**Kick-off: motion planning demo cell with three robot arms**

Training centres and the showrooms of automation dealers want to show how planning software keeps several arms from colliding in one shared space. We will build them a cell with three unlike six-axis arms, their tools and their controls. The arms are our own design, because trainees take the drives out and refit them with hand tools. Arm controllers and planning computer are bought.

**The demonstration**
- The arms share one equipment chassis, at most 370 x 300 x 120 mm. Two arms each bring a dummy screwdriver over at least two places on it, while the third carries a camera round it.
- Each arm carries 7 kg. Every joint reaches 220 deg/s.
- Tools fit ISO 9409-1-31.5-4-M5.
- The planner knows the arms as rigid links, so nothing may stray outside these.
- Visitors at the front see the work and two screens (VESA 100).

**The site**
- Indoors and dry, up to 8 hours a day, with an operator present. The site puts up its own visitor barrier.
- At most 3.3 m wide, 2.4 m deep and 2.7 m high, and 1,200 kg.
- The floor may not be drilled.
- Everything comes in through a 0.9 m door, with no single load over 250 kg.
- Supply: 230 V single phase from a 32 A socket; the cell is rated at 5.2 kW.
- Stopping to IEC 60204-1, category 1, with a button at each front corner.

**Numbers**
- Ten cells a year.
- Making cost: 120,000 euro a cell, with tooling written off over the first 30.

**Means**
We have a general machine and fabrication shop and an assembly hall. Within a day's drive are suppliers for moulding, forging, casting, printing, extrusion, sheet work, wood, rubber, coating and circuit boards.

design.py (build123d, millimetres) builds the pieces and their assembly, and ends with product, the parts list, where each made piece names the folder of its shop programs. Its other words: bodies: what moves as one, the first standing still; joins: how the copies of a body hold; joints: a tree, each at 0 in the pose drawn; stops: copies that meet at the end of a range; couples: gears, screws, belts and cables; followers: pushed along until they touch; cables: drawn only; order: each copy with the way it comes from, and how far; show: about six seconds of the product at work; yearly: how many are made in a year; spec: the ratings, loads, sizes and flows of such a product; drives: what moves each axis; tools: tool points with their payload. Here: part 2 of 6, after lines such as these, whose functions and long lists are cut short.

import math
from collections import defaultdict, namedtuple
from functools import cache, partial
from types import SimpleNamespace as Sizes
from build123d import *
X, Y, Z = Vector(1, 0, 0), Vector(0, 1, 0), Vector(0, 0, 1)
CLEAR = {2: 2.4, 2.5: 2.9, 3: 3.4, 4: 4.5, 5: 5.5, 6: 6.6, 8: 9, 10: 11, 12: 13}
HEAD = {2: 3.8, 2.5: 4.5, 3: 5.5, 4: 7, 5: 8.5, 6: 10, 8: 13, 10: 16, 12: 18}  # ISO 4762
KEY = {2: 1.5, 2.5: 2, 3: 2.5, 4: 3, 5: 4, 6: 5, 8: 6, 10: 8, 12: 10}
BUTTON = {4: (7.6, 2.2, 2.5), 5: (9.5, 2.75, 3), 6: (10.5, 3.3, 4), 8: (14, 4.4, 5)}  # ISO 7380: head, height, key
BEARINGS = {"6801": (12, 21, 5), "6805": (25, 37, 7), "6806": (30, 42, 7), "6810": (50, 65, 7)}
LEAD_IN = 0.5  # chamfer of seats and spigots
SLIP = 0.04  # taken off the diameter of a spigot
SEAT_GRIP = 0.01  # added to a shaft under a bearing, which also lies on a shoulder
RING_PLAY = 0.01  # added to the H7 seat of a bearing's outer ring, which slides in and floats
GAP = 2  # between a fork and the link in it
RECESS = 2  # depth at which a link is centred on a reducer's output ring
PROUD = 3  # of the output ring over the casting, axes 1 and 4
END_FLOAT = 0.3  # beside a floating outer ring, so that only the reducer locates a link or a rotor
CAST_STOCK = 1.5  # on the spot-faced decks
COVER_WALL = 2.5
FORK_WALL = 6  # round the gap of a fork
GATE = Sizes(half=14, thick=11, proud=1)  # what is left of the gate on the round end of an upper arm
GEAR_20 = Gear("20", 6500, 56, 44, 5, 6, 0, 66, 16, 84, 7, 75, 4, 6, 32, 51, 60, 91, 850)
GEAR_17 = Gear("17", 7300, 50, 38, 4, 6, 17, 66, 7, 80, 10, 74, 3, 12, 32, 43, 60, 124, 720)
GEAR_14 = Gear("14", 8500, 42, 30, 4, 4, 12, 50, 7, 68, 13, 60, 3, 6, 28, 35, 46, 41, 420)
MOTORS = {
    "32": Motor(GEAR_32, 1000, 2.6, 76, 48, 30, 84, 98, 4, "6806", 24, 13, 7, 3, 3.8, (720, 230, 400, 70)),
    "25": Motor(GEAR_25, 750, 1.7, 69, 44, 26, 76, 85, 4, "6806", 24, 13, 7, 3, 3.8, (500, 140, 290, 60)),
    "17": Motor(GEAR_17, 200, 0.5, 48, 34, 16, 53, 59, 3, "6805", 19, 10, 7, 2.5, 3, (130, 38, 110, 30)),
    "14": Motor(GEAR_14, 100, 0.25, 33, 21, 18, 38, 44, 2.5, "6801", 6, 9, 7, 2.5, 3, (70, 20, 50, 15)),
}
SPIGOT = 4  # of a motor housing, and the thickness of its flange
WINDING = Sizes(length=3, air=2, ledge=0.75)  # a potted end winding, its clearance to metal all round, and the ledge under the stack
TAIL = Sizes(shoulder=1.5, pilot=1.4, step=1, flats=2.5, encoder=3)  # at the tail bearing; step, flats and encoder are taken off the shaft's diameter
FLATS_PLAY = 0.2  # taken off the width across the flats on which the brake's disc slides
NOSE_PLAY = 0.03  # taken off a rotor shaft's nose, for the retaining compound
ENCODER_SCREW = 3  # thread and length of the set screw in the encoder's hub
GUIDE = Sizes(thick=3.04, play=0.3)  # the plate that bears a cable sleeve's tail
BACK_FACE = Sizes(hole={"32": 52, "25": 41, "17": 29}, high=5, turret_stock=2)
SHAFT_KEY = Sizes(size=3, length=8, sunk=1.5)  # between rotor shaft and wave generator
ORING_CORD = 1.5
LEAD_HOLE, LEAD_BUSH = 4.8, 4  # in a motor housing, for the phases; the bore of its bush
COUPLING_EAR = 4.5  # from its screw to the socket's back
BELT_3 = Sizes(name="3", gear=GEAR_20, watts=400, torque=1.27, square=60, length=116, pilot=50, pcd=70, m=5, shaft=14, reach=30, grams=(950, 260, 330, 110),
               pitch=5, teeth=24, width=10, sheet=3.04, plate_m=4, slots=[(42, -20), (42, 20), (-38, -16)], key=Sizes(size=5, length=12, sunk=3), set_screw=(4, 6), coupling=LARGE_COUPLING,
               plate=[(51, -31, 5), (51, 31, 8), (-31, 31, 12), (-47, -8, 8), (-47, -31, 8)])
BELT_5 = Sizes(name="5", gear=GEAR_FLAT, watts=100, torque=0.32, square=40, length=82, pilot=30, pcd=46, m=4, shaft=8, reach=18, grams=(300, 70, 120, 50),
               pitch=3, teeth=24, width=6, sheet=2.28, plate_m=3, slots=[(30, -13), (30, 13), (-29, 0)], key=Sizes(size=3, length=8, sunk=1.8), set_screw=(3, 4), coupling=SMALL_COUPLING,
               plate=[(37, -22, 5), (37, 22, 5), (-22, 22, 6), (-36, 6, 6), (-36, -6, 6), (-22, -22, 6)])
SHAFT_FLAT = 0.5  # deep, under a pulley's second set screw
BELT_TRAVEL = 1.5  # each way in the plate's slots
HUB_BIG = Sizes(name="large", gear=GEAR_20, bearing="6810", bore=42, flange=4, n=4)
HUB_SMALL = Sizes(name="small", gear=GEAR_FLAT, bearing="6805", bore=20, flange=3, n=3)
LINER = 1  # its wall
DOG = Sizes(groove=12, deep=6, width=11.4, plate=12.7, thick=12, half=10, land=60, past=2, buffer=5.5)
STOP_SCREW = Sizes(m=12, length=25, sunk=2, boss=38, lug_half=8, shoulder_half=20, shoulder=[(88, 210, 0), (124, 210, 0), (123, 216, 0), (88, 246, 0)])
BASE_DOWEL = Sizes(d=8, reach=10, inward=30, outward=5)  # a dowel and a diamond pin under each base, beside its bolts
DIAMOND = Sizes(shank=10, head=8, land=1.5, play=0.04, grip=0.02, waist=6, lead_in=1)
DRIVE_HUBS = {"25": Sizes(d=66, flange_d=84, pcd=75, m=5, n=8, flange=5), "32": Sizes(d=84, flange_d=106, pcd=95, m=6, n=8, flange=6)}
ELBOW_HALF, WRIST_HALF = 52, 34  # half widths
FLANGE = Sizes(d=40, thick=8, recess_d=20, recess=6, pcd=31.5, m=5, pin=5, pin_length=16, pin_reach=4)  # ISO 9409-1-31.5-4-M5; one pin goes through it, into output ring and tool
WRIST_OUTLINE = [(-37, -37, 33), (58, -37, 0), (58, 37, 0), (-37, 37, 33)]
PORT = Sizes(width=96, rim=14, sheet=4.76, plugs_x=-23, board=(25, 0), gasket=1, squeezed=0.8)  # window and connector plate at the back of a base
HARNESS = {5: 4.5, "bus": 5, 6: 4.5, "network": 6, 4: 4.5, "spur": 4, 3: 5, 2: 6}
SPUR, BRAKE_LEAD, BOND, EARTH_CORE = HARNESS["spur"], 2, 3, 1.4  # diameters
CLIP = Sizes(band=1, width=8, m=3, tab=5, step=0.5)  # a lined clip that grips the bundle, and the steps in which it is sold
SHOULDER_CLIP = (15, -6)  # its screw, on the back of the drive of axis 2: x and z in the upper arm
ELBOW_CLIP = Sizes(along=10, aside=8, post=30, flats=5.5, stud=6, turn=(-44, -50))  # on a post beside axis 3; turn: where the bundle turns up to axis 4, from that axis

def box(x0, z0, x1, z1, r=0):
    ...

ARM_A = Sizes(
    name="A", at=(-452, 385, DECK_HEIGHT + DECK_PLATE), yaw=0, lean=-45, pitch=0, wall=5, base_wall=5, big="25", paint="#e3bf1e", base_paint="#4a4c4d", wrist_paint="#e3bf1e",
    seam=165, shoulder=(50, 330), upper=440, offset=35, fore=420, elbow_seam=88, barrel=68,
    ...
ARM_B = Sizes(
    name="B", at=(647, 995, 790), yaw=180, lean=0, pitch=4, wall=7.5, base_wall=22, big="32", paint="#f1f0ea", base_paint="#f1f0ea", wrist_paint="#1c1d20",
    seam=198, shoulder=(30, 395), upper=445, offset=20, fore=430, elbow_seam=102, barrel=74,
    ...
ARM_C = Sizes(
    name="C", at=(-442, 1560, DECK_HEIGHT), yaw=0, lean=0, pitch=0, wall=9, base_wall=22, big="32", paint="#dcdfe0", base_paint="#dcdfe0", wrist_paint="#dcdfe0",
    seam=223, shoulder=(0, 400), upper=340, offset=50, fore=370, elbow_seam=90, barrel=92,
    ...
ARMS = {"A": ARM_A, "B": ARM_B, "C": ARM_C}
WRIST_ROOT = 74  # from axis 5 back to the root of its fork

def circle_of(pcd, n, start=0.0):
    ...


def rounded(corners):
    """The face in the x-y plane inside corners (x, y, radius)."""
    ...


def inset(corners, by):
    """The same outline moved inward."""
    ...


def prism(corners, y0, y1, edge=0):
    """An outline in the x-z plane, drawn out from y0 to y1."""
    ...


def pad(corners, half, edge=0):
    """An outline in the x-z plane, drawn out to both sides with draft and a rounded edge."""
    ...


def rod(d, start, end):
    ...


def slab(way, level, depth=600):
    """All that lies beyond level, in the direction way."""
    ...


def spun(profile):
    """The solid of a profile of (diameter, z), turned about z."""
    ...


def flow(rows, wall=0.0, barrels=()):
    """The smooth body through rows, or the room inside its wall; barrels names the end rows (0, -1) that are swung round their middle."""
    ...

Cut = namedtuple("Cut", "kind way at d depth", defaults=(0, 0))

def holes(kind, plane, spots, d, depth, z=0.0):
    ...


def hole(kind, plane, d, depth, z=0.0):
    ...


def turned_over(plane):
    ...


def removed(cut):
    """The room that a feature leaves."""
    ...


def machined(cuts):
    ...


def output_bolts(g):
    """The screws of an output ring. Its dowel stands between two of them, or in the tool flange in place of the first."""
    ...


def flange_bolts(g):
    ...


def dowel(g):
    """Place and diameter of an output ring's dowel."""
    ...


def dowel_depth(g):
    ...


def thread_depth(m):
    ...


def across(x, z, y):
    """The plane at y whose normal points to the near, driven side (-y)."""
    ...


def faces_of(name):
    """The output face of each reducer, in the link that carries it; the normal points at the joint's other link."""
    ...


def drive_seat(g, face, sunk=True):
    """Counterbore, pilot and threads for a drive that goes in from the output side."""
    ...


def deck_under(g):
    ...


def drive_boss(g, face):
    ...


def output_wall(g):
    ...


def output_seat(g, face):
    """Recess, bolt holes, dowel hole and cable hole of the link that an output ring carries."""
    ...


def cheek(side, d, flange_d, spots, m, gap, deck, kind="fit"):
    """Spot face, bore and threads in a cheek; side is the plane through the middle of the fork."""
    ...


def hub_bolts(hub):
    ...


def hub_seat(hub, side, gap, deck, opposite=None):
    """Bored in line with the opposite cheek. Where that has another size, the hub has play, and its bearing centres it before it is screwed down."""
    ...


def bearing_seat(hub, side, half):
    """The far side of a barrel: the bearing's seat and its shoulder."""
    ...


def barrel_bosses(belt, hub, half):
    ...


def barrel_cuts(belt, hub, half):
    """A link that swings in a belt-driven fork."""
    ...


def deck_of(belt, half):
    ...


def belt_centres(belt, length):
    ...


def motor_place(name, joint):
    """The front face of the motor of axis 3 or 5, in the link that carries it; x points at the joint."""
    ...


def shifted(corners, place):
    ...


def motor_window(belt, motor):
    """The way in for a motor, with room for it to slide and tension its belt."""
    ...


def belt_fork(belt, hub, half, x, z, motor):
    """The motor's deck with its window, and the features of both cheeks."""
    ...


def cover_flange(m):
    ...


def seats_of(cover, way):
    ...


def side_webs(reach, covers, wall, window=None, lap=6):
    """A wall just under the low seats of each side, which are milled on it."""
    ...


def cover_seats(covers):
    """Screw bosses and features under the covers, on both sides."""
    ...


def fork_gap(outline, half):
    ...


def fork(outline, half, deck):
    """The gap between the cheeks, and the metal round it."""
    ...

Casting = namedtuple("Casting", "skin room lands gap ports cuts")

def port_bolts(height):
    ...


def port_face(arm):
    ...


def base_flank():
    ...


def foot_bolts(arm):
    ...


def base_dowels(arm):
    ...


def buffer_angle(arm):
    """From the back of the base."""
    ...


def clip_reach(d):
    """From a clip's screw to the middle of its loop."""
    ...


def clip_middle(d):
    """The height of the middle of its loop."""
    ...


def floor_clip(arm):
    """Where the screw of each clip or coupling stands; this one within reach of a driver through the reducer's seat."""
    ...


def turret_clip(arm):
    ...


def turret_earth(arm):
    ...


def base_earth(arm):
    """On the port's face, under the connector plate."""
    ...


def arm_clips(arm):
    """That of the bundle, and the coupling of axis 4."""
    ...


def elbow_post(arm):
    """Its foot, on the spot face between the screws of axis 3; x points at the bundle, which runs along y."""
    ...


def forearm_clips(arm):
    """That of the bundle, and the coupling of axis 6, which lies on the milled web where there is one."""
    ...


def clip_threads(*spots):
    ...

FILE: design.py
@cache
def base_casting(name):
    arm = ARMS[name]
    g, face, foot, rear, wall = MOTORS[arm.big].gear, faces_of(name)[0], arm.foot, arm.rear, arm.base_wall
    stop, clip, (bosses, seats) = Vector(-arm.stop_r, 0, arm.seam), floor_clip(arm), cover_seats(arm.base_covers)
    skin = [flow(arm.tower), pad(box(-foot.half, -8, foot.half, foot.high), foot.half, 4), pad(rear.outline, rear.half, 6)]
    skin += [rod(STOP_SCREW.boss, stop - Z * 16, stop + Z * 5)] if arm.stop_lug else []
    skin += [base_flank()] if arm is ARM_A else []
    room = [flow(arm.tower, wall), pad(inset(rear.outline, wall), rear.half - wall, 3)]
    lands = [slab(-Z, -wall - 1), slab(Z, arm.seam - wall - 2), slab(-X, -rear.x - 9), drive_boss(g, face), *bosses]
    track = Cut("groove", Z, Z * arm.seam, (arm.stop_r, DOG.groove, 360 - 2 * buffer_angle(arm)), DOG.deep)
    lands += [] if arm.stop_lug else [removed(track._replace(d=(arm.stop_r, 2 * DOG.groove, track.d[2]), depth=2 * DOG.deep))]
    lands += [port_face(arm).location * rod(12, (x, y, 0), (x, y, -15)) for x, y in (*port_bolts(rear.port), base_earth(arm))]
    windows = [pad(box(rear.x - 25, rear.port_z - rear.port / 2, rear.x + wall + 15, rear.port_z + rear.port / 2), PORT.width / 2, 8)]
    windows += [pad(cover.window, cover.seats[0][1] + 2) for cover in arm.base_covers]  # a hand reaches the harness through them
    cuts = [Cut("face", -Z, Vector()), Cut("face", Z, Z * arm.seam), Cut("face", -X, X * rear.x), *seats, *drive_seat(g, face)]
    cuts += [Cut("spot", Z, stop, HEAD[STOP_SCREW.m] + 1, STOP_SCREW.sunk)] if arm.stop_lug else []
    cuts += [Cut("thread", Z, stop - Z * STOP_SCREW.sunk, STOP_SCREW.m, STOP_SCREW.length + 7) if arm.stop_lug else track, *holes("tap", port_face(arm), [base_earth(arm)], 4, EARTH.thread)]
    cuts += holes("drill", turned_over(Plane.XY), foot_bolts(arm), CLEAR[10], foot.top + 2) + holes("tap", port_face(arm), port_bolts(rear.port), 4, 9)
    cuts += [Cut("ream", -Z, Vector(spot), BASE_DOWEL.d, BASE_DOWEL.reach + 3) for spot in base_dowels(arm)]
    sunk = clip.Z - thread_depth(CLIP.m)
    cuts += [Cut("thread", -Z, Vector(clip.X, clip.Y, sunk), CLIP.m, clip.Z - sunk), *([Cut("bore", -Z, Vector(clip.X, clip.Y), 10, sunk)] if sunk else [])]
    cuts += [Cut("seat", way, way * (foot.bolts - 10), box(min(x, x + 60 * s), foot.top, max(x, x + 60 * s), foot.top + 24, 10)) for way in (-Y, Y) for s in (-1, 1) for x in [s * (foot.bolts - 19)]]
    return Casting(skin, room, lands, None, windows, cuts)


def plug_d(g):
    """The opening through which an output ring's screws are reached."""
    return g.out_pcd + HEAD[g.out_m] + 4


def drive_hub_bolts(arm):
    return circle_of(DRIVE_HUBS[arm.big].pcd, DRIVE_HUBS[arm.big].n, 22.5)


SHOULDER_CHEEK = 12
NECK = 20  # the cored way for the harness


@cache
def turret_casting(name):
    arm = ARMS[name]
    g, face, hub, half = MOTORS[arm.big].gear, faces_of(name)[0], DRIVE_HUBS[arm.big], arm.barrel + GAP
    side, deck, bottom, top = across(*arm.shoulder, 0), half + SHOULDER_CHEEK, arm.seam + PROUD - RECESS, arm.hump[1][1]
    gap, cheeks = fork([*arm.hump, (200, 560), (-200, 560)], half, deck)
    bosses, seats = cover_seats(arm.turret_covers)
    skin = [flow(arm.turret, 0, [-1]), *(pad(outline, reach, 2) for outline, reach in arm.turret_lugs)]
    skin += [pad(arm.stop_lug, STOP_SCREW.lug_half, 1), pad(STOP_SCREW.shoulder, STOP_SCREW.shoulder_half, 2)] if arm.stop_lug else []
    neck = arm.shoulder[0] - arm.loops[0]  # where the harness comes round the far cheek's lower edge
    lands = [cheeks.cut(rod(NECK, (neck, deck - 8, top - 24), (neck, deck + 13, top + 12))), *bosses, slab(-Z, -(arm.seam + PROUD + output_wall(g) + BACK_FACE.turret_stock))]
    cuts = [Cut("face", -Z, Z * bottom), *seats, *clip_threads(turret_clip(arm)), *output_seat(g, face), *cheek(side, hub.d, hub.flange_d, drive_hub_bolts(arm), hub.m, half, deck), *hub_seat(HUB_BIG, turned_over(side), half, deck, hub.d)]
    cuts += [Cut("tap", Y, turret_earth(arm), 4, EARTH.thread)]
    cuts += [] if arm.stop_lug else [Cut("groove", -Z, Z * bottom, (arm.stop_r, DOG.groove, DOG.land), DOG.deep)]
    cuts += [Cut("tap", way, way * arm.turret_lugs[0][1] + Vector(x, 0, z), arm.lug_holes[1], 10) for way in (-Y, Y) for x, z in arm.lug_holes[0]]
    lands += [rod(2 * arm.lug_holes[1], way * (arm.turret_lugs[0][1] - 20) + Vector(x, 0, z), way * 140 + Vector(x, 0, z)) for way in (-Y, Y) for x, z in arm.lug_holes[0]]
    return Casting(skin, [flow(arm.turret, arm.wall, [-1])], lands, gap, [rod(plug_d(g), Z * (top - FORK_WALL - 2), Z * (top + 2))], cuts)


def tooling_holes(arm):
    """Through both cheeks, for the screws that hold the link on the mill."""
    return [Vector(arm.upper + x, 0, z) for x, z in ((-56, 44), (-56, -28), (-100, -10), (-100, 48))]


def gate_end(arm):
    return -round(math.hypot(*arm.arm[0][:2]) + GATE.proud)


@cache
def upper_arm_casting(name):
    arm = ARMS[name]
    g, face, (_, outer, width), deck = MOTORS[arm.big].gear, faces_of(name)[1], BEARINGS[HUB_BIG.bearing], deck_of(BELT_3, ELBOW_HALF)
    gap, cheeks = fork([*arm.arm_root, (arm.upper + 110, arm.arm_root[-1][1]), (arm.upper + 110, arm.arm_root[0][1])], ELBOW_HALF + GAP, deck)
    shelf, cuts = belt_fork(BELT_3, HUB_BIG, ELBOW_HALF, arm.upper, 0, motor_place(name, 3))
    bosses, seats = cover_seats(arm.arm_covers)
    bosses = [boss.cut(motor_window(BELT_3, motor_place(name, 3))) for boss in bosses]  # a boss beside the motor has a flat
    lands = [cheeks, shelf, *bosses, *side_webs(arm.arm_web, arm.arm_covers, arm.wall), drive_boss(g, face), rod(outer + 12, Y * (arm.barrel - width - 4), Y * arm.barrel)]
    cuts = [*seats, *cuts, *clip_threads(*arm_clips(arm)), *drive_seat(g, face), *bearing_seat(HUB_BIG, turned_over(across(0, 0, 0)), arm.barrel)]
    cuts += [Cut("drill", way, at + way * (deck + CAST_STOCK), CLEAR[6], deck - ELBOW_HALF) for way in (-Y, Y) for at in tooling_holes(arm)]
    end = gate_end(arm)
    return Casting([flow(arm.arm, 0, [0, -1]), prism(box(end, -GATE.thick / 2, end + 4, GATE.thick / 2), -GATE.half, GATE.half)], [flow(arm.arm, arm.wall, [0, -1])], lands, gap, [], cuts)


def outer_wall(arm):
    """Elbow and forearm have thinner walls than the links that carry them."""
    return min(arm.wall - 0.5, 6)


def underside_marks(marks):
    """Round-ended recesses at both lower edges of a link: (x, z of the underside, y)."""
    return [Cut("keyway", -Z, Vector(x, side * y, z - 2), (9, 16), 4.5) for x, z, y in marks for side in (-1, 1)]


@cache
def elbow_casting(name):
    arm = ARMS[name]
    face, wall = faces_of(name)[3], outer_wall(arm)
    lands = [slab(X, arm.elbow_seam - GEAR_17.nose - GEAR_17.flange + PROUD - deck_under(GEAR_17)), *barrel_bosses(BELT_3, HUB_BIG, ELBOW_HALF)]
    cuts = [Cut("face", X, X * arm.elbow_seam), *drive_seat(GEAR_17, face), *barrel_cuts(BELT_3, HUB_BIG, ELBOW_HALF), *underside_marks(arm.elbow_marks)]
    cuts += [Cut("thread", -Y, elbow_post(arm).origin - Y * output_wall(GEAR_20), CLIP.m, output_wall(GEAR_20))]
    reach = [(x + 20 * (r == 0), z, r) for x, z, r in arm.elbow]
    return Casting([pad(reach, ELBOW_HALF, 13)], [pad(inset(reach, wall), ELBOW_HALF - wall, 13 - wall)], lands, None, [], cuts)


NETWORK_SOCKET = Sizes(d=14, thread=8, inside=14)  # on top of B's forearm


def hand_port_face(arm):
    return Plane((arm.hand_port.x, 0, arm.hand_port.z), X, -Z)


@cache
def forearm_casting(name):
    arm = ARMS[name]
    face, wall, root, (x, z) = faces_of(name)[3], outer_wall(arm), arm.fore - WRIST_ROOT, arm.fitting
    gap, cheeks = fork(box(root, arm.offset - 85, arm.fore + 80, arm.offset + 85), WRIST_HALF + GAP, deck_of(BELT_5, WRIST_HALF))
    shelf, cuts = belt_fork(BELT_5, HUB_SMALL, WRIST_HALF, arm.fore, arm.offset, motor_place(name, 5))
    bosses, seats = cover_seats(arm.forearm_covers)
    hatch = shifted(box(-68, -22, 20, 22, 15), motor_place(name, 5))  # over the motor's back, for the harness and a hand
    lands = [cheeks, shelf, *bosses, *side_webs(arm.forearm_web, arm.forearm_covers, wall, hatch), slab(-X, -(arm.elbow_seam + PROUD + output_wall(GEAR_17) + CAST_STOCK))]
    fitting = NETWORK_SOCKET.d if arm is ARM_B else 5
    cuts = [Cut("face", -X, X * (arm.elbow_seam + PROUD - RECESS)), *seats, *cuts, *output_seat(GEAR_17, face), Cut("thread", Z, Vector(x, 0, z), fitting, 12)]
    clip, coupling = forearm_clips(arm)
    cuts += [Cut("thread", -Y, clip - Y * (2 * BELT_5.plate_m), CLIP.m, 2 * BELT_5.plate_m), *clip_threads(coupling), *underside_marks(arm.forearm_marks)]
    cuts += [cut for u, v, y in arm.forearm_plugs for way in (-Y, Y) for at in [way * y + Vector(u, 0, v)] for cut in (Cut("spot", way, at + way * 5, HEAD[4] + 2, 5), Cut("thread", way, at, 4, wall))]
    if arm.hand_port:
        cuts += hole("spot", hand_port_face(arm), arm.hand_port.d + 1, 6, 6) + holes("thread", hand_port_face(arm), circle_of(arm.hand_port.pcd, 2), 3, wall)
    port = rod(plug_d(GEAR_17), (root - FORK_WALL - 2, 0, arm.offset), (root + 2, 0, arm.offset))
    return Casting([flow(arm.forearm, 0, [-1]), rod(fitting + 8, (x, 0, z - 7), (x, 0, z))], [flow(arm.forearm, wall, [-1])], lands, gap, [port], cuts)


@cache
def wrist_casting():
    face = faces_of("A")[5]
    front, reach = face.origin.X - GEAR_14.nose - GEAR_14.flange, [(x + 20 * (r == 0), z, r) for x, z, r in WRIST_OUTLINE]
    lands = [slab(X, front - deck_under(GEAR_14)), *barrel_bosses(BELT_5, HUB_SMALL, WRIST_HALF)]
    cuts = [Cut("face", X, X * front), *drive_seat(GEAR_14, face, sunk=False), *barrel_cuts(BELT_5, HUB_SMALL, WRIST_HALF)]
    return Casting([pad(reach, WRIST_HALF, 8)], [pad(inset(reach, 4.5), WRIST_HALF - 4.5, 3.5)], lands, None, [], cuts)


def hollow(casting):
    with BuildPart() as room:
        add(casting.room)
        add(casting.lands, mode=Mode.SUBTRACT)
    return room.part


def link(casting):
    with BuildPart() as part:
        add(casting.skin)
        add([hollow(casting), *casting.ports, *([fork_gap(*casting.gap)] if casting.gap else [])], mode=Mode.SUBTRACT)
        add(machined(cut for cut in casting.cuts if cut.kind in ("face", "cover")), mode=Mode.SUBTRACT)
        add(machined(cut for cut in casting.cuts if cut.kind not in ("face", "cover")), mode=Mode.SUBTRACT)
    return part.part


def make_base(name):
    return link(base_casting(name))


def make_turret(name):
    return link(turret_casting(name))


def make_upper_arm(name):
    return link(upper_arm_casting(name))


def make_elbow(name):
    return link(elbow_casting(name))


def make_forearm(name):
    return link(forearm_casting(name))


@cache
def make_wrist():
    return link(wrist_casting())


# ================================================================ covers, cut from the same skins
SEAM = 0.3  # between a cover and the step in its casting
COVER_CLEAR = {3: 3.6, 4: 4.8, 5: 5.8}  # ISO 273 coarse, since the length of a printed cover scatters
LIP = Sizes(thick=1, high=1.5)  # beside a counterbore on a steep flank: what is thinner over more than that height is cut off
# Each cover is bedded in a bead of peelable silicone, which also fills that seam; sealed bearings and reducers close the forks. The bead is not drawn


def covers_of(arm):
    """Each cover with the link that it closes, and that link's rows and barrels."""
    return {cover.name: (cover, link_name, rows, barrels) for link_name, covers, rows, barrels in
            (("base", arm.base_covers, arm.tower, []), ("turret", arm.turret_covers, arm.turret, [-1]), ("upper arm", arm.arm_covers, arm.arm, [0, -1]), ("forearm", arm.forearm_covers, arm.forearm, [-1])) for cover in covers}


def cover_marks(cover, wall=0):
    """The recesses in a cover's face, or these with a wall round them."""
    marks = []
    for x0, z0, x1, z1, width, floor in getattr(cover, "marks", []):
        with BuildSketch(Plane.XZ.offset(floor - wall)) as mark:
            if (x0, z0) == (x1, z1):
                with Locations((x0, z0)):
                    Circle(width / 2 + wall)
            else:
                SlotCenterPoint(((x0 + x1) / 2, (z0 + z1) / 2), (x1, z1), width + 2 * wall)
        marks.append(Solid.extrude(mark.sketch.face(), -Y * 20))
    return marks


def lip_notches(cover, screws, m):
    """On the low side of each counterbore that would end in a feather edge: a notch of its width, down to where the wall has its thickness, or to the head's seat."""
    notches, d, curves = [], HEAD[m] + 1, cover.edges().filter_by(GeomType.BSPLINE)
    for at in screws:
        mouth = [e @ (k / 36) for e in curves if abs((e @ 0.5 - at).cross(Y).length - d / 2) < 0.01 for k in range(37)]
        if mouth:
            low = max(mouth, key=lambda p: p.Y)
            out = Vector(low.X - at.X, 0, low.Z - at.Z).normalized()
            floor = round(min([at.Y - cover_flange(m), *(p.Y for p, _ in cover.find_intersection_points(Axis(low + out * LIP.thick, Y)))]), 1)
            if floor - low.Y > LIP.high or floor == at.Y - cover_flange(m):
                notches.append(Plane((at.X, floor, at.Z), out, -Y).location * brick(0, 0.1 - d / 2, 0, d, d / 2 - 0.1, 50))
    return notches


@cache
def make_drive_side_cover(name, which, as_on_cable_side=False):
    arm = ARMS[name]
    cover, link_name, rows, barrels = covers_of(arm)[which]
    seats = seats_of(cover, Y if as_on_cable_side else -Y)
    screws = [Vector(x, -level, z) for _, level, spots in seats for x, z, *_ in spots]
    fills = [Vector(x, -seats[0][1], z) for x, z in getattr(cover, "fills", [])]
    with BuildPart() as room:
        add([flow(rows, COVER_WALL, barrels), *([flow(cover.pad, COVER_WALL, [0, -1])] if cover.pad else [])])
        add([*(rod(HEAD[cover.m] + 4, at + Y, at - Y * 50) for at in screws + fills), *cover_marks(cover, 2)], mode=Mode.SUBTRACT)
        if link_name == "forearm":
            add(slab(-X, -(arm.elbow_seam + PROUD + COVER_WALL)), mode=Mode.SUBTRACT)
    with BuildPart() as over:
        for outline, level, _ in seats:
            add(prism(inset(outline, SEAM), -level, -level - 90))
        if link_name == "forearm":
            add(slab(-X, -(arm.elbow_seam + PROUD - RECESS)), mode=Mode.SUBTRACT)
    with BuildPart() as part:
        add([flow(rows, 0, barrels), *([flow(cover.pad, 0, [0, -1])] if cover.pad else [])])
        add(over.part, mode=Mode.INTERSECT)
        add([room.part, *cover_marks(cover)], mode=Mode.SUBTRACT)
        add([Plane(at, z_dir=-Y).location * spun([(0, -1), (COVER_CLEAR[cover.m], -1), (COVER_CLEAR[cover.m], cover_flange(cover.m)), (HEAD[cover.m] + 1, cover_flange(cover.m)), (HEAD[cover.m] + 1, 50), (0, 50)])
             for at in screws], mode=Mode.SUBTRACT)
        if notches := lip_notches(part.part, screws, cover.m):
            add(notches, mode=Mode.SUBTRACT)
    return part.part


def make_cable_side_cover(name, which):
    with BuildPart() as part:
        add(make_drive_side_cover(name, which, True).mirror(Plane.XZ))
    return part.part


def frames_of(arm):
    """Where base and turret, upper arm, elbow and forearm, and wrist stand in the cell."""
    base = Pos(arm.at) * Rot(0, 0, arm.yaw)
    upper = base * Pos(arm.shoulder[0], 0, arm.shoulder[1]) * Rot(0, arm.lean - 90, 0)
    elbow = upper * Pos(arm.upper, 0, 0) * Rot(0, 90 - arm.lean - arm.pitch, 0)
    return base, upper, elbow, elbow * Pos(arm.fore, 0, arm.offset) * Rot(0, 90 + arm.pitch, 0)


# ================================================================ standard parts
@cache
def make_screw(m, length, button=False):
    """ISO 4762, or ISO 7380."""
    head, high, key = BUTTON[m] if button else (HEAD[m], m, KEY[m])
    crown = [(head, 0.15 * high), (0.85 * head, 0.55 * high), (0.5 * head, high)] if button else [(head, high)]
    with BuildPart() as part:
        add(spun([(0, -length), (m, -length), (m, 0), (head, 0), *crown, (0, high)]))
        with BuildSketch(Plane.XY.offset(high)):
            RegularPolygon(key / 2, 6, major_radius=False)
        extrude(amount=-0.55 * high, mode=Mode.SUBTRACT)
    return part.part


def make_tube(outer, inner, z0, z1):
    with BuildPart() as part:
        with BuildSketch(Plane.XY.offset(z0)):
            Circle(outer / 2)
            if inner:
                Circle(inner / 2, mode=Mode.SUBTRACT)
        extrude(amount=z1 - z0)
    return part.part


def make_turned(profile, cuts=()):
    """A profile of (diameter, z) revolved about z, with its holes."""
    with BuildPart() as part:
        with BuildSketch(Plane.XZ) as outline:
            add(rounded([(d / 2, z) for d, z in profile]))
        revolve(outline.sketch, Axis.Z)
        if cuts:
            add(machined(cuts), mode=Mode.SUBTRACT)
    return part.part


def make_plate(outline, thick, cuts=(), windows=()):
    """A flat piece from z = 0 up, with its windows (outlines) and holes."""
    with BuildPart() as part:
        with BuildSketch() as flat:
            add(rounded(outline))
            for window in windows:
                add(rounded(window), mode=Mode.SUBTRACT)
        extrude(flat.sketch, thick)
        if cuts:
            add(machined(cuts), mode=Mode.SUBTRACT)
    return part.part


def make_bearing_ring(code, outer):
    d, big, width = BEARINGS[code]
    split = d + 0.32 * (big - d)
    return make_tube(big, split + 0.1, 0, width) if outer else make_tube(split, d, 0, width)


def make_diamond_pin():
    """Its head stands on z = 0, relieved toward +x and -x."""
    p, d = DIAMOND, BASE_DOWEL.d
    half = [(p.land / 2, -d / 2), (p.land / 2, p.lead_in / 2 - d / 2), (p.waist / 2, 0), (p.land / 2, d / 2 - p.lead_in / 2), (p.land / 2, d / 2)]
    with BuildPart() as part:
        add(spun([(0, -p.shank), (d - 2 * LEAD_IN, -p.shank), (d + p.grip, LEAD_IN - p.shank), (d + p.grip, 0),
                  (d - p.play, 0), (d - p.play, p.head - p.lead_in), (d - 2 * p.lead_in, p.head), (0, p.head)]))
        with BuildSketch():
            Circle(d)
            Polygon(*half, *((-x, -y) for x, y in half), align=None, mode=Mode.SUBTRACT)
        extrude(amount=p.head, mode=Mode.SUBTRACT)
    return part.part


def make_plug(d):
    """A rubber blanking plug; its lip lies on z = 0, and its bead snaps behind the wall."""
    z = -FORK_WALL - 0.1
    return make_turned([(0, -1), (d - 4, -1), (d - 4, z - 2), (d - 1.5, z - 2), (d + 1.4, z), (d - 0.1, z), (d - 0.1, 0), (d + 6, 0), (d + 5, 1.5), (0, 1.5)])


def make_hole_plug():
    """Rubber, with two ribs that are larger than the hole."""
    d = CLEAR[6]
    ribs = [p for z in (-7, -3.5) for p in ((d - 0.4, z), (d + 0.5, z + 1.5), (d - 0.4, z + 2))]
    return make_turned([(0, -7), *ribs, (d - 0.4, 0), (d + 2.5, 0), (d + 2, 1), (0, 1)])


def make_fitting():
    """A capped service port with an M5 stem."""
    return make_turned([(0, -5), (5, -5), (5, 0), (12, 0), (12, 2), (9, 3), (9, 4), (12, 4), (12, 7), (9, 9), (0, 9)])


def make_network_socket():
    """M12, with its dust cap."""
    s = NETWORK_SOCKET
    return make_turned([(0, -s.inside), (s.d - 2, -s.inside), (s.d - 2, -s.thread), (s.d, -s.thread), (s.d, 0), (17, 0), (17, 5), (15, 6), (0, 6)])


def hand_port_cover():
    """Outline, thickness and holes of the blank over the place for a hand's wiring, under C's forearm."""
    p = ARM_C.hand_port
    return rectangle(p.d, p.d, p.d / 2), p.sheet, through("drill", circle_of(p.pcd, 2), CLEAR[3], p.sheet), []


def make_hand_port_cover():
    return make_plate(*hand_port_cover())


def make_stop_dog(name):
    """It lies about the axis, toward -x."""
    with BuildPart() as part:
        with BuildSketch():
            SlotArc(Edge.make_circle(ARMS[name].stop_r, start_angle=180 - DOG.half, end_angle=180 + DOG.half), DOG.width)
        extrude(amount=DOG.thick)
    return part.part


def make_clip(d):
    """Its screw stands at the origin, its loop toward +x, and the bundle runs along y."""
    reach = clip_reach(d)
    with BuildPart() as part:
        add(make_plate([(-4, -CLIP.width / 2, 3), (reach, -CLIP.width / 2), (reach, CLIP.width / 2), (-4, CLIP.width / 2, 3)], CLIP.band, through("drill", [(0, 0)], CLEAR[CLIP.m], CLIP.band)))
        with BuildSketch(Plane.XZ):
            with Locations((reach, clip_middle(d))):
                Circle(d / 2 + CLIP.band)
                Circle(d / 2, mode=Mode.SUBTRACT)
        extrude(amount=CLIP.width / 2, both=True)
    return part.part


def post_threads():
    return [Cut("drill", Z, Z * ELBOW_CLIP.post, CLIP.m, ELBOW_CLIP.stud + 1)]


def make_clip_post():
    with BuildPart() as part:
        with BuildSketch():
            RegularPolygon(ELBOW_CLIP.flats / 2, 6, major_radius=False)
        extrude(amount=ELBOW_CLIP.post)
        add(rod(CLIP.m, Z * -ELBOW_CLIP.stud, Z))
        add(machined(post_threads()), mode=Mode.SUBTRACT)
    return part.part


def mated(c):
    """Where a coupling's plug meets its socket."""
    return Pos(0, -COUPLING_EAR - c.socket, c.high / 2)


def make_coupling_socket(c):
    """The screw of its ear stands at the origin, between the drive's two leads, which enter from +y."""
    ear = [(-3.5, -COUPLING_EAR - 1), (3.5, -COUPLING_EAR - 1), (3.5, 3.5, 3), (-3.5, 3.5, 3)]
    with BuildPart() as part:
        add(make_plate(ear, CLIP.band, through("drill", [(0, 0)], CLEAR[CLIP.m], CLIP.band)))
        with Locations((0, -COUPLING_EAR, 0)):
            Box(c.width, c.socket, c.high, align=(Align.CENTER, Align.MAX, Align.MIN))
        add(mated(c) * plug_nose(c), mode=Mode.SUBTRACT)
    return part.part


def plug_nose(c):
    """Two corners are cut off, so that it goes in one way only."""
    w, h = c.width / 2 - 0.8, c.high / 2 - 1
    return prism([(-w, -h), (w, -h), (w, h - 1), (w - 1, h), (1 - w, h), (-w, h - 1)], 0, c.nose)


def make_coupling_plug(c):
    """Its nose points along +y from the origin; its back shell clamps the two leads."""
    with BuildPart() as part:
        Box(c.width, c.plug, c.high, align=(Align.CENTER, Align.MAX, Align.CENTER))
        add(plug_nose(c))
    return part.part


# ================================================================ strain wave reducers
def motor_for(g):
    return next((m for m in MOTORS.values() if m.gear is g), None)


def belt_for(g):
    return next((b for b in (BELT_3, BELT_5) if b.gear is g), None)


def shaft_d(motor):
    return BEARINGS[motor.bearing][0]


def gear_levels(g):
    """Back of the output ring, end of the cup, and the input's diameter in the rear wall."""
    motor = motor_for(g)
    return -thread_depth(g.out_m) - 3, -g.length + (SPIGOT + 2 if motor else 3), shaft_d(motor) + 8 if motor else belt_for(g).shaft


def race(g, play):
    """The crossed roller track and the rim that it lies on, from the back of the output ring forward."""
    ring, rim = gear_levels(g)[0], g.race - 4 + play
    middle, front = (ring - 6) / 2, -6 + 2 * play
    return [(rim, middle - 1), (g.race + play, middle), (rim, middle + 1), *([(rim, front), (g.out_d + play, front)] if g.race - 4 > g.out_d else [])]


def housing_bolts(motor):
    return circle_of(motor.pcd, 4, 45)


def gear_case_threads(g):
    motor = motor_for(g)
    return holes("drill", turned_over(Plane.XY), housing_bolts(motor), motor.m, 2 * motor.m + 1, g.length) if motor else []


def make_gear_case(g):
    """Rigid toothed ring, outer race, and the rear wall with the input's rear bearing and lip seal."""
    (ring, cup, hub), motor, d, back = gear_levels(g), motor_for(g), g.nose_d - SLIP, -g.nose - g.flange
    rear = [(motor.waist_d + 1, -g.length), (motor.waist_d, 0.5 - g.length), (motor.waist_d, SPIGOT - g.length), (hub + 0.1, SPIGOT - g.length)] if motor else [(hub + 0.1, -g.length)]
    profile = [(g.out_d + 0.1, -4), (d - 1, -4), (d, -4.5), (d, -g.nose), (g.flange_d, -g.nose), (g.flange_d, back), (d, back), (d, 0.5 - g.length), (d - 1, -g.length), *rear,
               (hub + 0.1, cup), (g.cup_d + 0.1, cup), (g.cup_d + 0.1, ring - 0.5), (g.race - 3.9, ring - 0.5), *race(g, 0.1)]
    return make_turned(profile, [*holes("drill", Plane.XY, flange_bolts(g), CLEAR[g.m], g.flange, -g.nose), *gear_case_threads(g)])


def gear_output_threads(g):
    return holes("drill", Plane.XY, output_bolts(g), g.out_m, thread_depth(g.out_m) + 1.5)


JOURNAL = Sizes(wall=2.5, front=-5)  # the front end of a hollow unit's input tube

def make_gear_output(g):
    """Inner race with the flexspline cup, the input's front bearing and lip seal, and the hole, a sliding fit, for the dowel that clocks the next link."""
    (ring, cup, _), motor, d, (spot, pin) = gear_levels(g), motor_for(g), g.out_d - SLIP, dowel(g)
    journal = motor.bore + 2 * JOURNAL.wall + 0.1 if motor else 0
    middle = [(g.bore + SLIP, 0), (g.bore + SLIP, JOURNAL.front), (journal, JOURNAL.front), (journal, ring)] if motor else [(0, 0), (0, ring)]
    profile = [*middle, (g.cup_d - 1.6, ring), (g.cup_d - 1.6, cup + 0.5), (g.cup_d, cup + 0.5), (g.cup_d, ring), (g.race - 4 - SLIP, ring), *race(g, -SLIP), (d, -0.5), (d - 1, 0)]
    return make_turned(profile, [*gear_output_threads(g), *holes("drill", Plane.XY, spot, pin + SLIP, dowel_depth(g))])


def generator_front(g):
    ring, cup, _ = gear_levels(g)
    return min(ring - 1, cup + 12)


def shaft_nose(g):
    """The front end of the rotor shaft."""
    return generator_front(g) - 2


def pulley_level(belt):
    """The middle of the belt over the deck."""
    return belt.gear.length - belt.gear.nose + 2.5 + belt.width / 2


def pulley_seat(belt, at):
    """The keyway in a shaft, and the flat a quarter turn from it; at is the pulley's middle."""
    k, r = belt.key, belt.shaft / 2
    return [at * removed(Cut("keyway", X, X * r, (k.size, k.length), k.sunk)), at * brick(-r, r - SHAFT_FLAT, -belt.width / 2, r, r, belt.width / 2)]


def make_wave_generator(g):
    """Cam with its thin ball bearing, on an input that runs in the unit's own two bearings, which take its thrust: a shaft for a pulley, or a tube
    through the whole unit. The grease lies outside that tube, between its lip seals; the bore, and the keyed socket for the rotor shaft, are dry."""
    (_, cup, hub), motor, belt, front = gear_levels(g), motor_for(g), belt_for(g), generator_front(g)
    end, inside = -g.nose - belt.reach if belt else SPIGOT - g.length, []
    if motor:
        journal, tip = motor.bore + 2 * JOURNAL.wall, JOURNAL.front - 0.5
        inside = [(shaft_d(motor), end), (shaft_d(motor), shaft_nose(g) + 0.5), (motor.bore, shaft_nose(g) + 0.5), (motor.bore, tip), (journal, tip), (journal, front)]
    with BuildPart() as part:
        add(make_turned([(g.cup_d - 1.7, front), (g.cup_d - 1.7, cup + 0.5), (hub, cup + 0.5), (hub, end + 0.4), (hub - 0.8, end), *(inside or [(0, end), (0, front)])]))
        if belt:
            add(pulley_seat(belt, OVER * Pos(0, 0, g.nose + pulley_level(belt))), mode=Mode.SUBTRACT)
        else:
            with Locations((shaft_d(motor) / 2, 0, end)):
                Box(2 * (SHAFT_KEY.size - SHAFT_KEY.sunk + 0.2), SHAFT_KEY.size + 0.02, shaft_nose(g) - end, align=(Align.CENTER, Align.CENTER, Align.MIN), mode=Mode.SUBTRACT)
    return part.part


# ================================================================ frameless motors, in the reducer's coordinates
def motor_levels(motor):
    """Front of the housing's body, back of the stator, of the housing, of the brake and of the encoder."""
    front = -motor.gear.length
    stack = front + SPIGOT - WINDING.air - WINDING.length - motor.stack
    back = stack - WINDING.length - WINDING.air - TAIL.shoulder - BEARINGS[motor.bearing][2] - 2 * END_FLOAT - TAIL.pilot
    return front, stack, back, back - motor.brake, back - motor.brake - motor.encoder


def tail_bearing(motor):
    """Its rear face. The outer ring floats between the housing's shoulder and the brake's pilot."""
    return motor_levels(motor)[2] + TAIL.pilot + END_FLOAT


def rear_bolts(motor):
    return circle_of(motor.waist_d - HEAD[motor.rear_m] - 2, 3, 60)


def housing_profile(motor):
    (front, stack, back, *_), outer, d = motor_levels(motor), BEARINGS[motor.bearing][1], motor.waist_d - SLIP
    groove, top, seat, rim = d - 1.6 * ORING_CORD, front + SPIGOT - 0.2, outer + RING_PLAY, motor.pcd + HEAD[motor.m]
    pocket, floor = motor.stator_d - 2 * WINDING.ledge, stack - WINDING.length - WINDING.air
    outside = [(d - 0.8, top), (d, top - 0.4), (d, front + 2.8), (groove, front + 2.8), (groove, front + 0.8), (d, front + 0.8), (d, front), (rim, front),
               (rim, front - SPIGOT), (motor.waist_d, front - SPIGOT), (motor.waist_d, back + 0.5), (motor.waist_d - 1, back)]
    inside = [(outer + 1, back), (seat, back + 0.5), (seat, floor - TAIL.shoulder), (outer - 3, floor - TAIL.shoulder), (outer - 3, floor), (pocket, floor), (pocket, stack),
              (motor.stator_d, stack), (motor.stator_d, top - 0.3), (motor.stator_d + 0.6, top)]
    return outside + inside


def lead_level(motor):
    """Just behind the stator's stack."""
    return motor_levels(motor)[1] - (WINDING.length + WINDING.air) / 2


def make_lead_bush():
    return make_turned([(LEAD_BUSH, -3), (LEAD_HOLE, -3), (LEAD_HOLE, 0), (6.5, 0), (6.5, 0.6), (LEAD_BUSH + 1, 0.6), (LEAD_BUSH, -0.4)])


def housing_cuts(motor):
    front, _, back, *_ = motor_levels(motor)
    return [*holes("drill", Plane.XY, housing_bolts(motor), CLEAR[motor.m], SPIGOT + 0.5, front), *holes("tap", turned_over(Plane.XY), rear_bolts(motor), motor.rear_m, 2 * motor.rear_m + 2, -back),
            Cut("drill", X, Vector(motor.waist_d / 2, 0, lead_level(motor)), LEAD_HOLE, (motor.waist_d - motor.stator_d) / 2 + 2)]


def make_motor_housing(motor):
    return make_turned(housing_profile(motor), housing_cuts(motor))


def rotor_shaft_profile(motor):
    """Its keyed nose slides into the reducer's input up to the shoulder, and is held there by anaerobic retaining compound; it is borne again at the tail.
    The rotor is bonded on the thick middle; behind the bearing follow the step for the brake's disc, and the one for the encoder's hub."""
    (*_, brake, end), d, front, ring = motor_levels(motor), shaft_d(motor), shaft_nose(motor.gear), tail_bearing(motor)
    neck, shoulder, seat, step, tail = SPIGOT - motor.gear.length, ring + BEARINGS[motor.bearing][2], d + SEAT_GRIP, d - TAIL.step - SLIP, d - TAIL.encoder - SLIP
    return [(motor.bore, front), (d - 1, front), (d - NOSE_PLAY, front - 0.5), (d - NOSE_PLAY, neck), (d + 2.5, neck), (d + 2.5, shoulder), (seat, shoulder), (seat, ring + 0.5), (step, ring),
            (step, brake + 1), (tail, brake + 1), (tail, end + 0.8), (tail - 0.6, end + 0.5), (motor.bore, end + 0.5)]


def keyway(motor):
    k = SHAFT_KEY
    return Cut("keyway", X, Vector((shaft_d(motor) - NOSE_PLAY) / 2, 0, shaft_nose(motor.gear) - 1.5 - k.length / 2), (k.size, k.length), k.sunk)


def brake_flats(motor):
    _, _, back, brake, _ = motor_levels(motor)
    return [Cut("flat", way, way * ((shaft_d(motor) - TAIL.flats - FLATS_PLAY) / 2) + Z * ((back + brake) / 2), motor.brake) for way in (X, -X)]


def make_rotor_shaft(motor):
    return make_turned(rotor_shaft_profile(motor), [keyway(motor), *brake_flats(motor)])


def make_key(key):
    """DIN 6885 A; it lies along y."""
    with BuildPart() as part:
        with BuildSketch():
            SlotOverall(key.length, key.size, 90)
        extrude(amount=key.size)
    return part.part


def make_stator(motor):
    """Laminations on twelve teeth, with their potted windings."""
    stack, bore, w = motor_levels(motor)[1], motor.rotor_d + 1, WINDING
    with BuildPart() as part:
        with BuildSketch(Plane.XY.offset(stack)):
            Circle(motor.stator_d / 2 - 0.03)
            Circle(bore / 2, mode=Mode.SUBTRACT)
            with PolarLocations(bore / 2, 12):
                Rectangle(4, 1.5, mode=Mode.SUBTRACT)
        extrude(amount=motor.stack)
        add([make_tube(motor.stator_d - 2 * (w.ledge + w.air), bore + 1, z, z + w.length) for z in (stack + motor.stack, stack - w.length)])
    return part.part


def make_rotor(motor):
    stack = motor_levels(motor)[1]
    return make_tube(motor.rotor_d, shaft_d(motor) + 2.56, stack, stack + motor.stack)


def disc_d(motor):
    return motor.waist_d - 2 * HEAD[motor.rear_m] - 4


def brake_outlet(motor):
    """The mouths from which the leads of brake and encoder run back, on both sides of the phases."""
    return Vector(motor.waist_d / 2 + 1, -5.5, motor_levels(motor)[2] - 4)


def encoder_outlet(motor):
    return Vector(motor.waist_d / 2 + SPUR / 2, SPUR / 2 + 0.3, motor_levels(motor)[3] - 3)


def outlet(mouth, d, length):
    return brick(mouth.X - d - 1.5, mouth.Y - d / 2 - 0.4, mouth.Z, mouth.X + d / 2 + 0.4, mouth.Y + d / 2 + 0.4, mouth.Z + length)


def make_brake(motor):
    """Coil, springs and armature, round the friction disc. Its pilot goes into the bearing's seat, and its back is recessed for the encoder's."""
    (_, _, back, end, _), outer, bore, room = motor_levels(motor), BEARINGS[motor.bearing][1], shaft_d(motor) + 4, disc_d(motor) + 1
    profile = [(outer - 3, back + TAIL.pilot), (outer - 0.6, back + TAIL.pilot), (outer - SLIP, back + TAIL.pilot - 0.3), (outer - SLIP, back), (motor.waist_d, back), (motor.waist_d, end),
               (room + 0.6, end), (room, end + 0.3), (room, end + 1.2), (bore, end + 1.2), (bore, back - 4.7), (room, back - 4.7), (room, back - 1.3), (outer - 3, back - 1.3)]
    with BuildPart() as part:
        add([make_turned(profile, holes("drill", Plane.XY, rear_bolts(motor), CLEAR[motor.rear_m], motor.brake, back)), outlet(brake_outlet(motor), BRAKE_LEAD, 3)])
    return part.part


def make_brake_disc(motor):
    """It slides on the shaft's two flats, so that the armature presses it against the counter face."""
    z, d = motor_levels(motor)[2] - 1.5, shaft_d(motor) - TAIL.step
    with BuildPart() as part:
        add(make_turned([(0, z + 0.5), (d + 3.5, z + 0.5), (d + 3.5, z), (disc_d(motor), z), (disc_d(motor), z - 3), (d + 3.5, z - 3), (d + 3.5, z - 5), (0, z - 5)]))
        with BuildSketch(Plane.XY.offset(z)):
            Circle(d / 2)
            Rectangle(shaft_d(motor) - TAIL.flats, 2 * d, mode=Mode.INTERSECT)
        extrude(amount=6, both=True, mode=Mode.SUBTRACT)
    return part.part


def encoder_hub(motor):
    return shaft_d(motor) - TAIL.encoder + 2 * ENCODER_SCREW


def encoder_thread(motor):
    return Cut("drill", -Y, Vector(0, -encoder_hub(motor) / 2, motor_levels(motor)[3] - 4), ENCODER_SCREW, ENCODER_SCREW + 0.5)


def make_encoder_disc(motor):
    """Its hub lies on the shaft's shoulder, and is held by a set screw."""
    (*_, back, end), d, hub = motor_levels(motor), shaft_d(motor) - TAIL.encoder, encoder_hub(motor)
    profile = [(d, back + 1), (hub, back + 1), (hub, back - 0.7), (disc_d(motor), back - 0.7), (disc_d(motor), back - 1.5), (hub, back - 1.5), (hub, end + 0.5), (d, end + 0.5)]
    return make_turned(profile, [encoder_thread(motor)])


def make_encoder(motor):
    """Reading head and its board in a flat case, with a pilot, an outlet for its lead and a hole for the key of the set screw."""
    (*_, back, end), bore, room, screw = motor_levels(motor), encoder_hub(motor) + 1, disc_d(motor) + 1, encoder_thread(motor)
    profile = [(bore, back + 1), (room - SLIP, back + 1), (room - SLIP, back), (motor.waist_d, back), (motor.waist_d, end), (bore, end), (bore, back - 1.9), (room - 0.4, back - 1.9), (room - 0.4, back - 0.3), (bore, back - 0.3)]
    cuts = [*holes("drill", Plane.XY, rear_bolts(motor), CLEAR[motor.rear_m], motor.encoder, back), Cut("drill", -Y, Vector(0, -motor.waist_d / 2, screw.at.Z), CLEAR[ENCODER_SCREW], motor.waist_d / 2)]
    with BuildPart() as part:
        add([make_turned(profile, cuts), outlet(encoder_outlet(motor), SPUR, 3)])
    return part.part


def pigtails(motor):
    """Where the power lead and the encoder's lead pass the tie of a small drive."""
    mouth = encoder_outlet(motor)
    return [Vector(mouth.X, side * mouth.Y, motor_levels(motor)[4] + 1.75) for side in (-1, 1)]


def make_tie(motor):
    """A cable tie round the encoder and both leads."""
    spots, r = [(at.X, at.Y) for at in pigtails(motor)], HARNESS[6] / 2
    with BuildPart() as part:
        with BuildSketch(Plane.XY.offset(pigtails(motor)[0].Z)):
            for grow, mode in ((0.8, Mode.ADD), (0, Mode.SUBTRACT)):
                add(hull_of(motor.waist_d / 2 + grow, spots, r + grow), mode=mode)
        extrude(amount=1.2, both=True)
    return part.part


def hull_of(r, spots, small):
    """The outline round a circle about the origin and two small ones that lie side by side toward +x."""
    x, y = spots[1]
    turn = math.atan2(y, x) + math.acos((r - small) / math.hypot(x, y))
    c, s = math.cos(turn), math.sin(turn)
    with BuildSketch(mode=Mode.PRIVATE) as hull:
        Circle(r)
        with Locations(spots):
            Circle(small)
        Polygon(*[(u, side * v) for side in (-1, 1) for u, v in ((r * c, r * s), (x + small * c, y + small * s), (x + small, y))[::-side]], align=None)
    return hull.sketch.face()


def sleeve_guide(motor):
    """Outline, thickness and holes of the plate behind the encoder in which the sleeve's tail turns. It is narrower where the leads pass.
    Axis 2 has no sleeve: there the same plate keeps the harness off the shaft's end, and carries its clip."""
    r, t = motor.waist_d / 2 + 1, GUIDE.thick
    cuts = through("drill", rear_bolts(motor), CLEAR[motor.rear_m], t) + through("drill", [(0, 0)], motor.gear.bore + GUIDE.play, t)
    cuts += through("thread", [(-SHOULDER_CLIP[0], -SHOULDER_CLIP[1])], CLIP.m, t) if motor.gear.size in DRIVE_HUBS else []
    return [(-r, -r, r), (r - 3, -r, r - 3), (r - 3, r, r - 3), (-r, r, r)], t, cuts, []


def make_sleeve_guide(motor):
    return make_plate(*sleeve_guide(motor))


def make_oring(motor):
    with BuildPart() as part:
        Torus((motor.waist_d - SLIP - 0.6 * ORING_CORD) / 2, ORING_CORD / 2)
    return part.part


def make_sleeve(motor):
    """Keeps the cables off the rotor shaft, 1 clear of it, and lines their hole in the next link. It is held in the output ring and borne in the guide."""
    return make_tube(motor.gear.bore, motor.gear.bore - 2 * LINER, *sleeve_ends(motor))


def sleeve_ends(motor):
    return motor_levels(motor)[4] - GUIDE.thick - 2, output_wall(motor.gear) + 0.5


# ================================================================ belt drives
def servo_levels(belt):
    """Back of the stator, of the brake and of the encoder; z = 0 is the flange."""
    return -round(0.56 * belt.length), -round(0.8 * belt.length), -belt.length


def servo_bolts(belt):
    return circle_of(belt.pcd, 4, 45)


def servo_threads(belt):
    return holes("drill", Plane.XY, servo_bolts(belt), belt.m, 2 * belt.m + 1)


def make_servo_block(belt, z0, z1):
    w, c = belt.square / 2, belt.square / 14
    with BuildPart() as part:
        with BuildSketch(Plane.XY.offset(z0)):
            Polygon(*[p for s in (1, -1) for p in ((s * w, s * (c - w)), (s * w, s * (w - c)), (s * (w - c), s * w), (s * (c - w), s * w))], align=None)
        extrude(amount=z1 - z0)
    return part.part


def make_servo_stator(belt):
    back = servo_levels(belt)[0]
    with BuildPart() as part:
        add([make_servo_block(belt, back, 0), make_tube(belt.pilot, 0, 0, 2)])
        add([rod(belt.shaft + 0.1, Z * back, Z * 2), rod(0.52 * belt.square + 1, Z * (back + 6), Z * -12), *machined(servo_threads(belt))], mode=Mode.SUBTRACT)
    return part.part


def make_servo_rotor(belt):
    (back, brake, _), d, magnets = servo_levels(belt), belt.shaft, 0.52 * belt.square
    with BuildPart() as part:
        add(make_turned([(0, belt.reach), (d - 0.8, belt.reach), (d, belt.reach - 0.4), (d, -12.5), (magnets, -12.5), (magnets, back + 6.5), (d, back + 6.5), (d, back - 3), (0.7 * belt.square, back - 3),
                         (0.7 * belt.square, back - 6), (d, back - 6), (d, brake - 6), (0, brake - 6)]))
        add(pulley_seat(belt, Pos(0, 0, pulley_level(belt))), mode=Mode.SUBTRACT)
    return part.part


def make_servo_brake(belt):
    back, brake, _ = servo_levels(belt)
    with BuildPart() as part:
        add(make_servo_block(belt, brake, back))
        add([rod(belt.shaft + 0.1, Z * brake, Z * back), rod(0.7 * belt.square + 1, Z * (back - 6.2), Z * (back - 2.8))], mode=Mode.SUBTRACT)
    return part.part


def servo_socket(belt):
    return Vector(-belt.square / 2, 0, sum(servo_levels(belt)[1:]) / 2)


def make_servo_encoder(belt):
    """With the keyed socket for both leads of the motor."""
    (_, brake, end), d, mouth = servo_levels(belt), 0.8 * belt.square, servo_socket(belt)
    with BuildPart() as part:
        add(make_turned([(0, end), (d - 4, end), (d, end + 2), (d, brake), (belt.shaft + 1, brake), (belt.shaft + 1, brake - 7), (0, brake - 7)]))
        with Locations(mouth):
            Box(belt.coupling.nose + 6, belt.coupling.width, belt.coupling.high, align=(Align.MIN, Align.CENTER, Align.CENTER))
        add(servo_plug(belt) * plug_nose(belt.coupling), mode=Mode.SUBTRACT)
    return part.part


def servo_plug(belt):
    return Pos(servo_socket(belt)) * Rot(0, 0, -90)


def pulley_d(belt):
    return round(belt.pitch * belt.teeth / math.pi - 0.23 * belt.pitch, 2)


def set_screw_tips(belt):
    """On the key's back, and on the flat."""
    return [X * (belt.shaft / 2 + belt.key.size - belt.key.sunk), Y * (belt.shaft / 2 - SHAFT_FLAT)]


def pulley_threads(belt):
    return [Cut("drill", way, way * (pulley_d(belt) / 2), belt.set_screw[0], pulley_d(belt) / 2 - belt.shaft / 2 + 1) for way in (X, Y)]


def make_pulley(belt):
    """The key carries the torque, with 40 MPa on the hub at the motor's peak; two set screws take up its play and hold the pulley along the shaft."""
    d, half = pulley_d(belt), belt.width / 2 + 0.2
    with BuildPart() as part:
        with BuildSketch():
            Circle(d / 2)
            with PolarLocations(d / 2 - 0.1 * belt.pitch, belt.teeth):
                Circle(0.3 * belt.pitch, mode=Mode.SUBTRACT)
        extrude(amount=half, both=True)
        add([make_tube(d + 5, 0, z, z + 0.8) for z in (half, -half - 0.8)])
        add([rod(belt.shaft + 0.02, Z * -20, Z * 20), *machined(pulley_threads(belt))], mode=Mode.SUBTRACT)
        Box(set_screw_tips(belt)[0].X + 0.2, belt.key.size + 0.02, 40, align=(Align.MIN, Align.CENTER, Align.CENTER), mode=Mode.SUBTRACT)
    return part.part


def make_belt(belt, length):
    """From the motor's axis along x; its teeth are left off"""
    centres = belt_centres(belt, length)
    with BuildPart() as part:
        with BuildSketch():
            with Locations((centres / 2, 0)):
                SlotCenterToCenter(centres, pulley_d(belt) + 0.7 * belt.pitch)
                SlotCenterToCenter(centres, pulley_d(belt) + 0.02, mode=Mode.SUBTRACT)
        extrude(amount=belt.width / 2, both=True)
    return part.part


def slot(x, y, length, width):
    return box(x - (length + width) / 2, y - width / 2, x + (length + width) / 2, y + width / 2, width / 2)


def motor_plate_holes(belt):
    return [*holes("drill", Plane.XY, servo_bolts(belt), CLEAR[belt.m], belt.sheet, belt.sheet), *hole("drill", Plane.XY, belt.pilot + 0.2, belt.sheet, belt.sheet)]


def motor_plate_slots(belt):
    """They tension the belt."""
    return [slot(x, y, 2 * BELT_TRAVEL, CLEAR[belt.plate_m]) for x, y in belt.slots]


def make_motor_plate(belt):
    return make_plate(belt.plate, belt.sheet, motor_plate_holes(belt), motor_plate_slots(belt))


# ================================================================ hubs and tool flange; z = 0 is the cheek's deck, or the output face
def hub_cheek(hub):
    return hub.gear.nose - RECESS - GAP


def hub_profile(hub):
    """Its shoulder bears the inner ring; the collar behind that shields the bearing, just clear of the outer ring."""
    (d, outer, width), g, cheek_thick = BEARINGS[hub.bearing], hub.gear, hub_cheek(hub)
    end = END_FLOAT - cheek_thick - GAP - width
    collar = end + width + END_FLOAT
    return [(hub.bore + 1, hub.flange), (g.flange_d - 1, hub.flange), (g.flange_d, hub.flange - 0.5), (g.flange_d, 0), (g.nose_d - SLIP, 0), (g.nose_d - SLIP, 0.5 - cheek_thick), (g.nose_d - 1, -cheek_thick),
            (outer - 2, -cheek_thick), (outer - 2, collar), (d + 3, collar), (d + 3, end + width), (d + SEAT_GRIP, end + width), (d + SEAT_GRIP, end + 0.5), (d - 1, end),
            (hub.bore + 1, end), (hub.bore, end + 0.5), (hub.bore, hub.flange - 0.5)]


def hub_cuts(hub):
    """Its screws' holes, and two threads to jack it out."""
    return holes("drill", Plane.XY, hub_bolts(hub), CLEAR[hub.gear.m], hub.flange + 0.5, hub.flange) + holes("thread", Plane.XY, circle_of(hub.gear.pcd, 2, 90), hub.gear.m, hub.flange, hub.flange)


def make_liner(hub):
    """A nylon bush with rounded mouths; z = 0 is the hub's face."""
    d, bore, end = hub.bore, hub.bore - 2 * LINER, -hub.flange - hub_cheek(hub) - GAP - BEARINGS[hub.bearing][2]
    return make_turned([(d, end), (d, 0), (d + 5, 0), (d + 5, 0.6), (bore + 2, 0.6), (bore, -0.6), (bore, end + 0.8), (d - 0.6, end)])


def make_hub(hub):
    return make_turned(hub_profile(hub), hub_cuts(hub))


DRIVE_HUB_REACH = SHOULDER_CHEEK + GAP - 1  # from the deck to the output face


def drive_hub_profile(size):
    hub, g = DRIVE_HUBS[size], MOTORS[size].gear
    return [(0, hub.flange), (hub.flange_d - 1, hub.flange), (hub.flange_d, hub.flange - 0.5), (hub.flange_d, 0), (hub.d - SLIP, 0), (hub.d - SLIP, 0.5 - DRIVE_HUB_REACH), (hub.d - 1, -DRIVE_HUB_REACH),
            (g.bore, -DRIVE_HUB_REACH), (g.bore, -DRIVE_HUB_REACH - 2.5), (g.bore - 1, -DRIVE_HUB_REACH - 3), (0, -DRIVE_HUB_REACH - 3)]


def drive_hub_cuts(size):
    hub, g = DRIVE_HUBS[size], MOTORS[size].gear
    (spot, d), through = dowel(g), hub.flange + DRIVE_HUB_REACH + 1
    return [*holes("drill", Plane.XY, circle_of(hub.pcd, hub.n, 22.5), CLEAR[hub.m], hub.flange + 0.5, hub.flange), *holes("drill", Plane.XY, output_bolts(g), CLEAR[g.out_m], through, hub.flange),
            *holes("ream", Plane.XY, spot, d, through + 1, hub.flange)]


def make_drive_hub(size):
    return make_turned(drive_hub_profile(size), drive_hub_cuts(size))


def tool_flange_profile():
    f, spigot = FLANGE, GEAR_14.bore
    return [(f.recess_d + 1, f.thick), (f.d - 1, f.thick), (f.d - 0.02, f.thick - 0.5), (f.d - 0.02, 0), (spigot, 0), (spigot, -2.5), (spigot - 1, -3), (0, -3), (0, f.thick - f.recess),
            (f.recess_d, f.thick - f.recess), (f.recess_d, f.thick - 0.5)]


def tool_bolts():
    return circle_of(FLANGE.pcd, 4, 45)


def tool_flange_cuts():
    f, g = FLANGE, GEAR_14
    return [*holes("thread", Plane.XY, tool_bolts(), f.m, f.thick, f.thick), *holes("drill", Plane.XY, output_bolts(g), CLEAR[g.out_m], f.thick + 0.5, f.thick),
            *holes("spot", Plane.XY, output_bolts(g), HEAD[g.out_m] + 0.6, g.out_m + 0.4, f.thick), *holes("ream", Plane.XY, dowel(g)[0], f.pin, f.thick + 2, f.thick)]


def make_tool_flange():
    """ISO 9409-1-31.5-4-M5."""
    return make_turned(tool_flange_profile(), tool_flange_cuts())


# ================================================================ connectors at the back of the bases; z = 0 is the connector plate's outer face, or the back of a plate or gasket
# A ring terminal on its serrated washer, and its places: inside the connector plate, across the base's back, and on the turret's cheek
EARTH = Sizes(washer=0.6, ring=9, hole=4.3, lug=0.8, barrel=7, neck=8, reach=19, thread=8, stud=(-1.5, -16), base=30, turret=(26, -46), slant=15)
EARTH_TAG = Sizes(ring=6, hole=3.2, lug=0.5, barrel=2.6, neck=5, reach=10)  # a small one under a screw of each frameless motor's housing
SOCKET_DEPTH = 10  # of an insert, behind the plate's outer face
LATCH_BOLTS = [(PORT.plugs_x + x, y) for x in (-16, 16) for y in (-45, 45)]
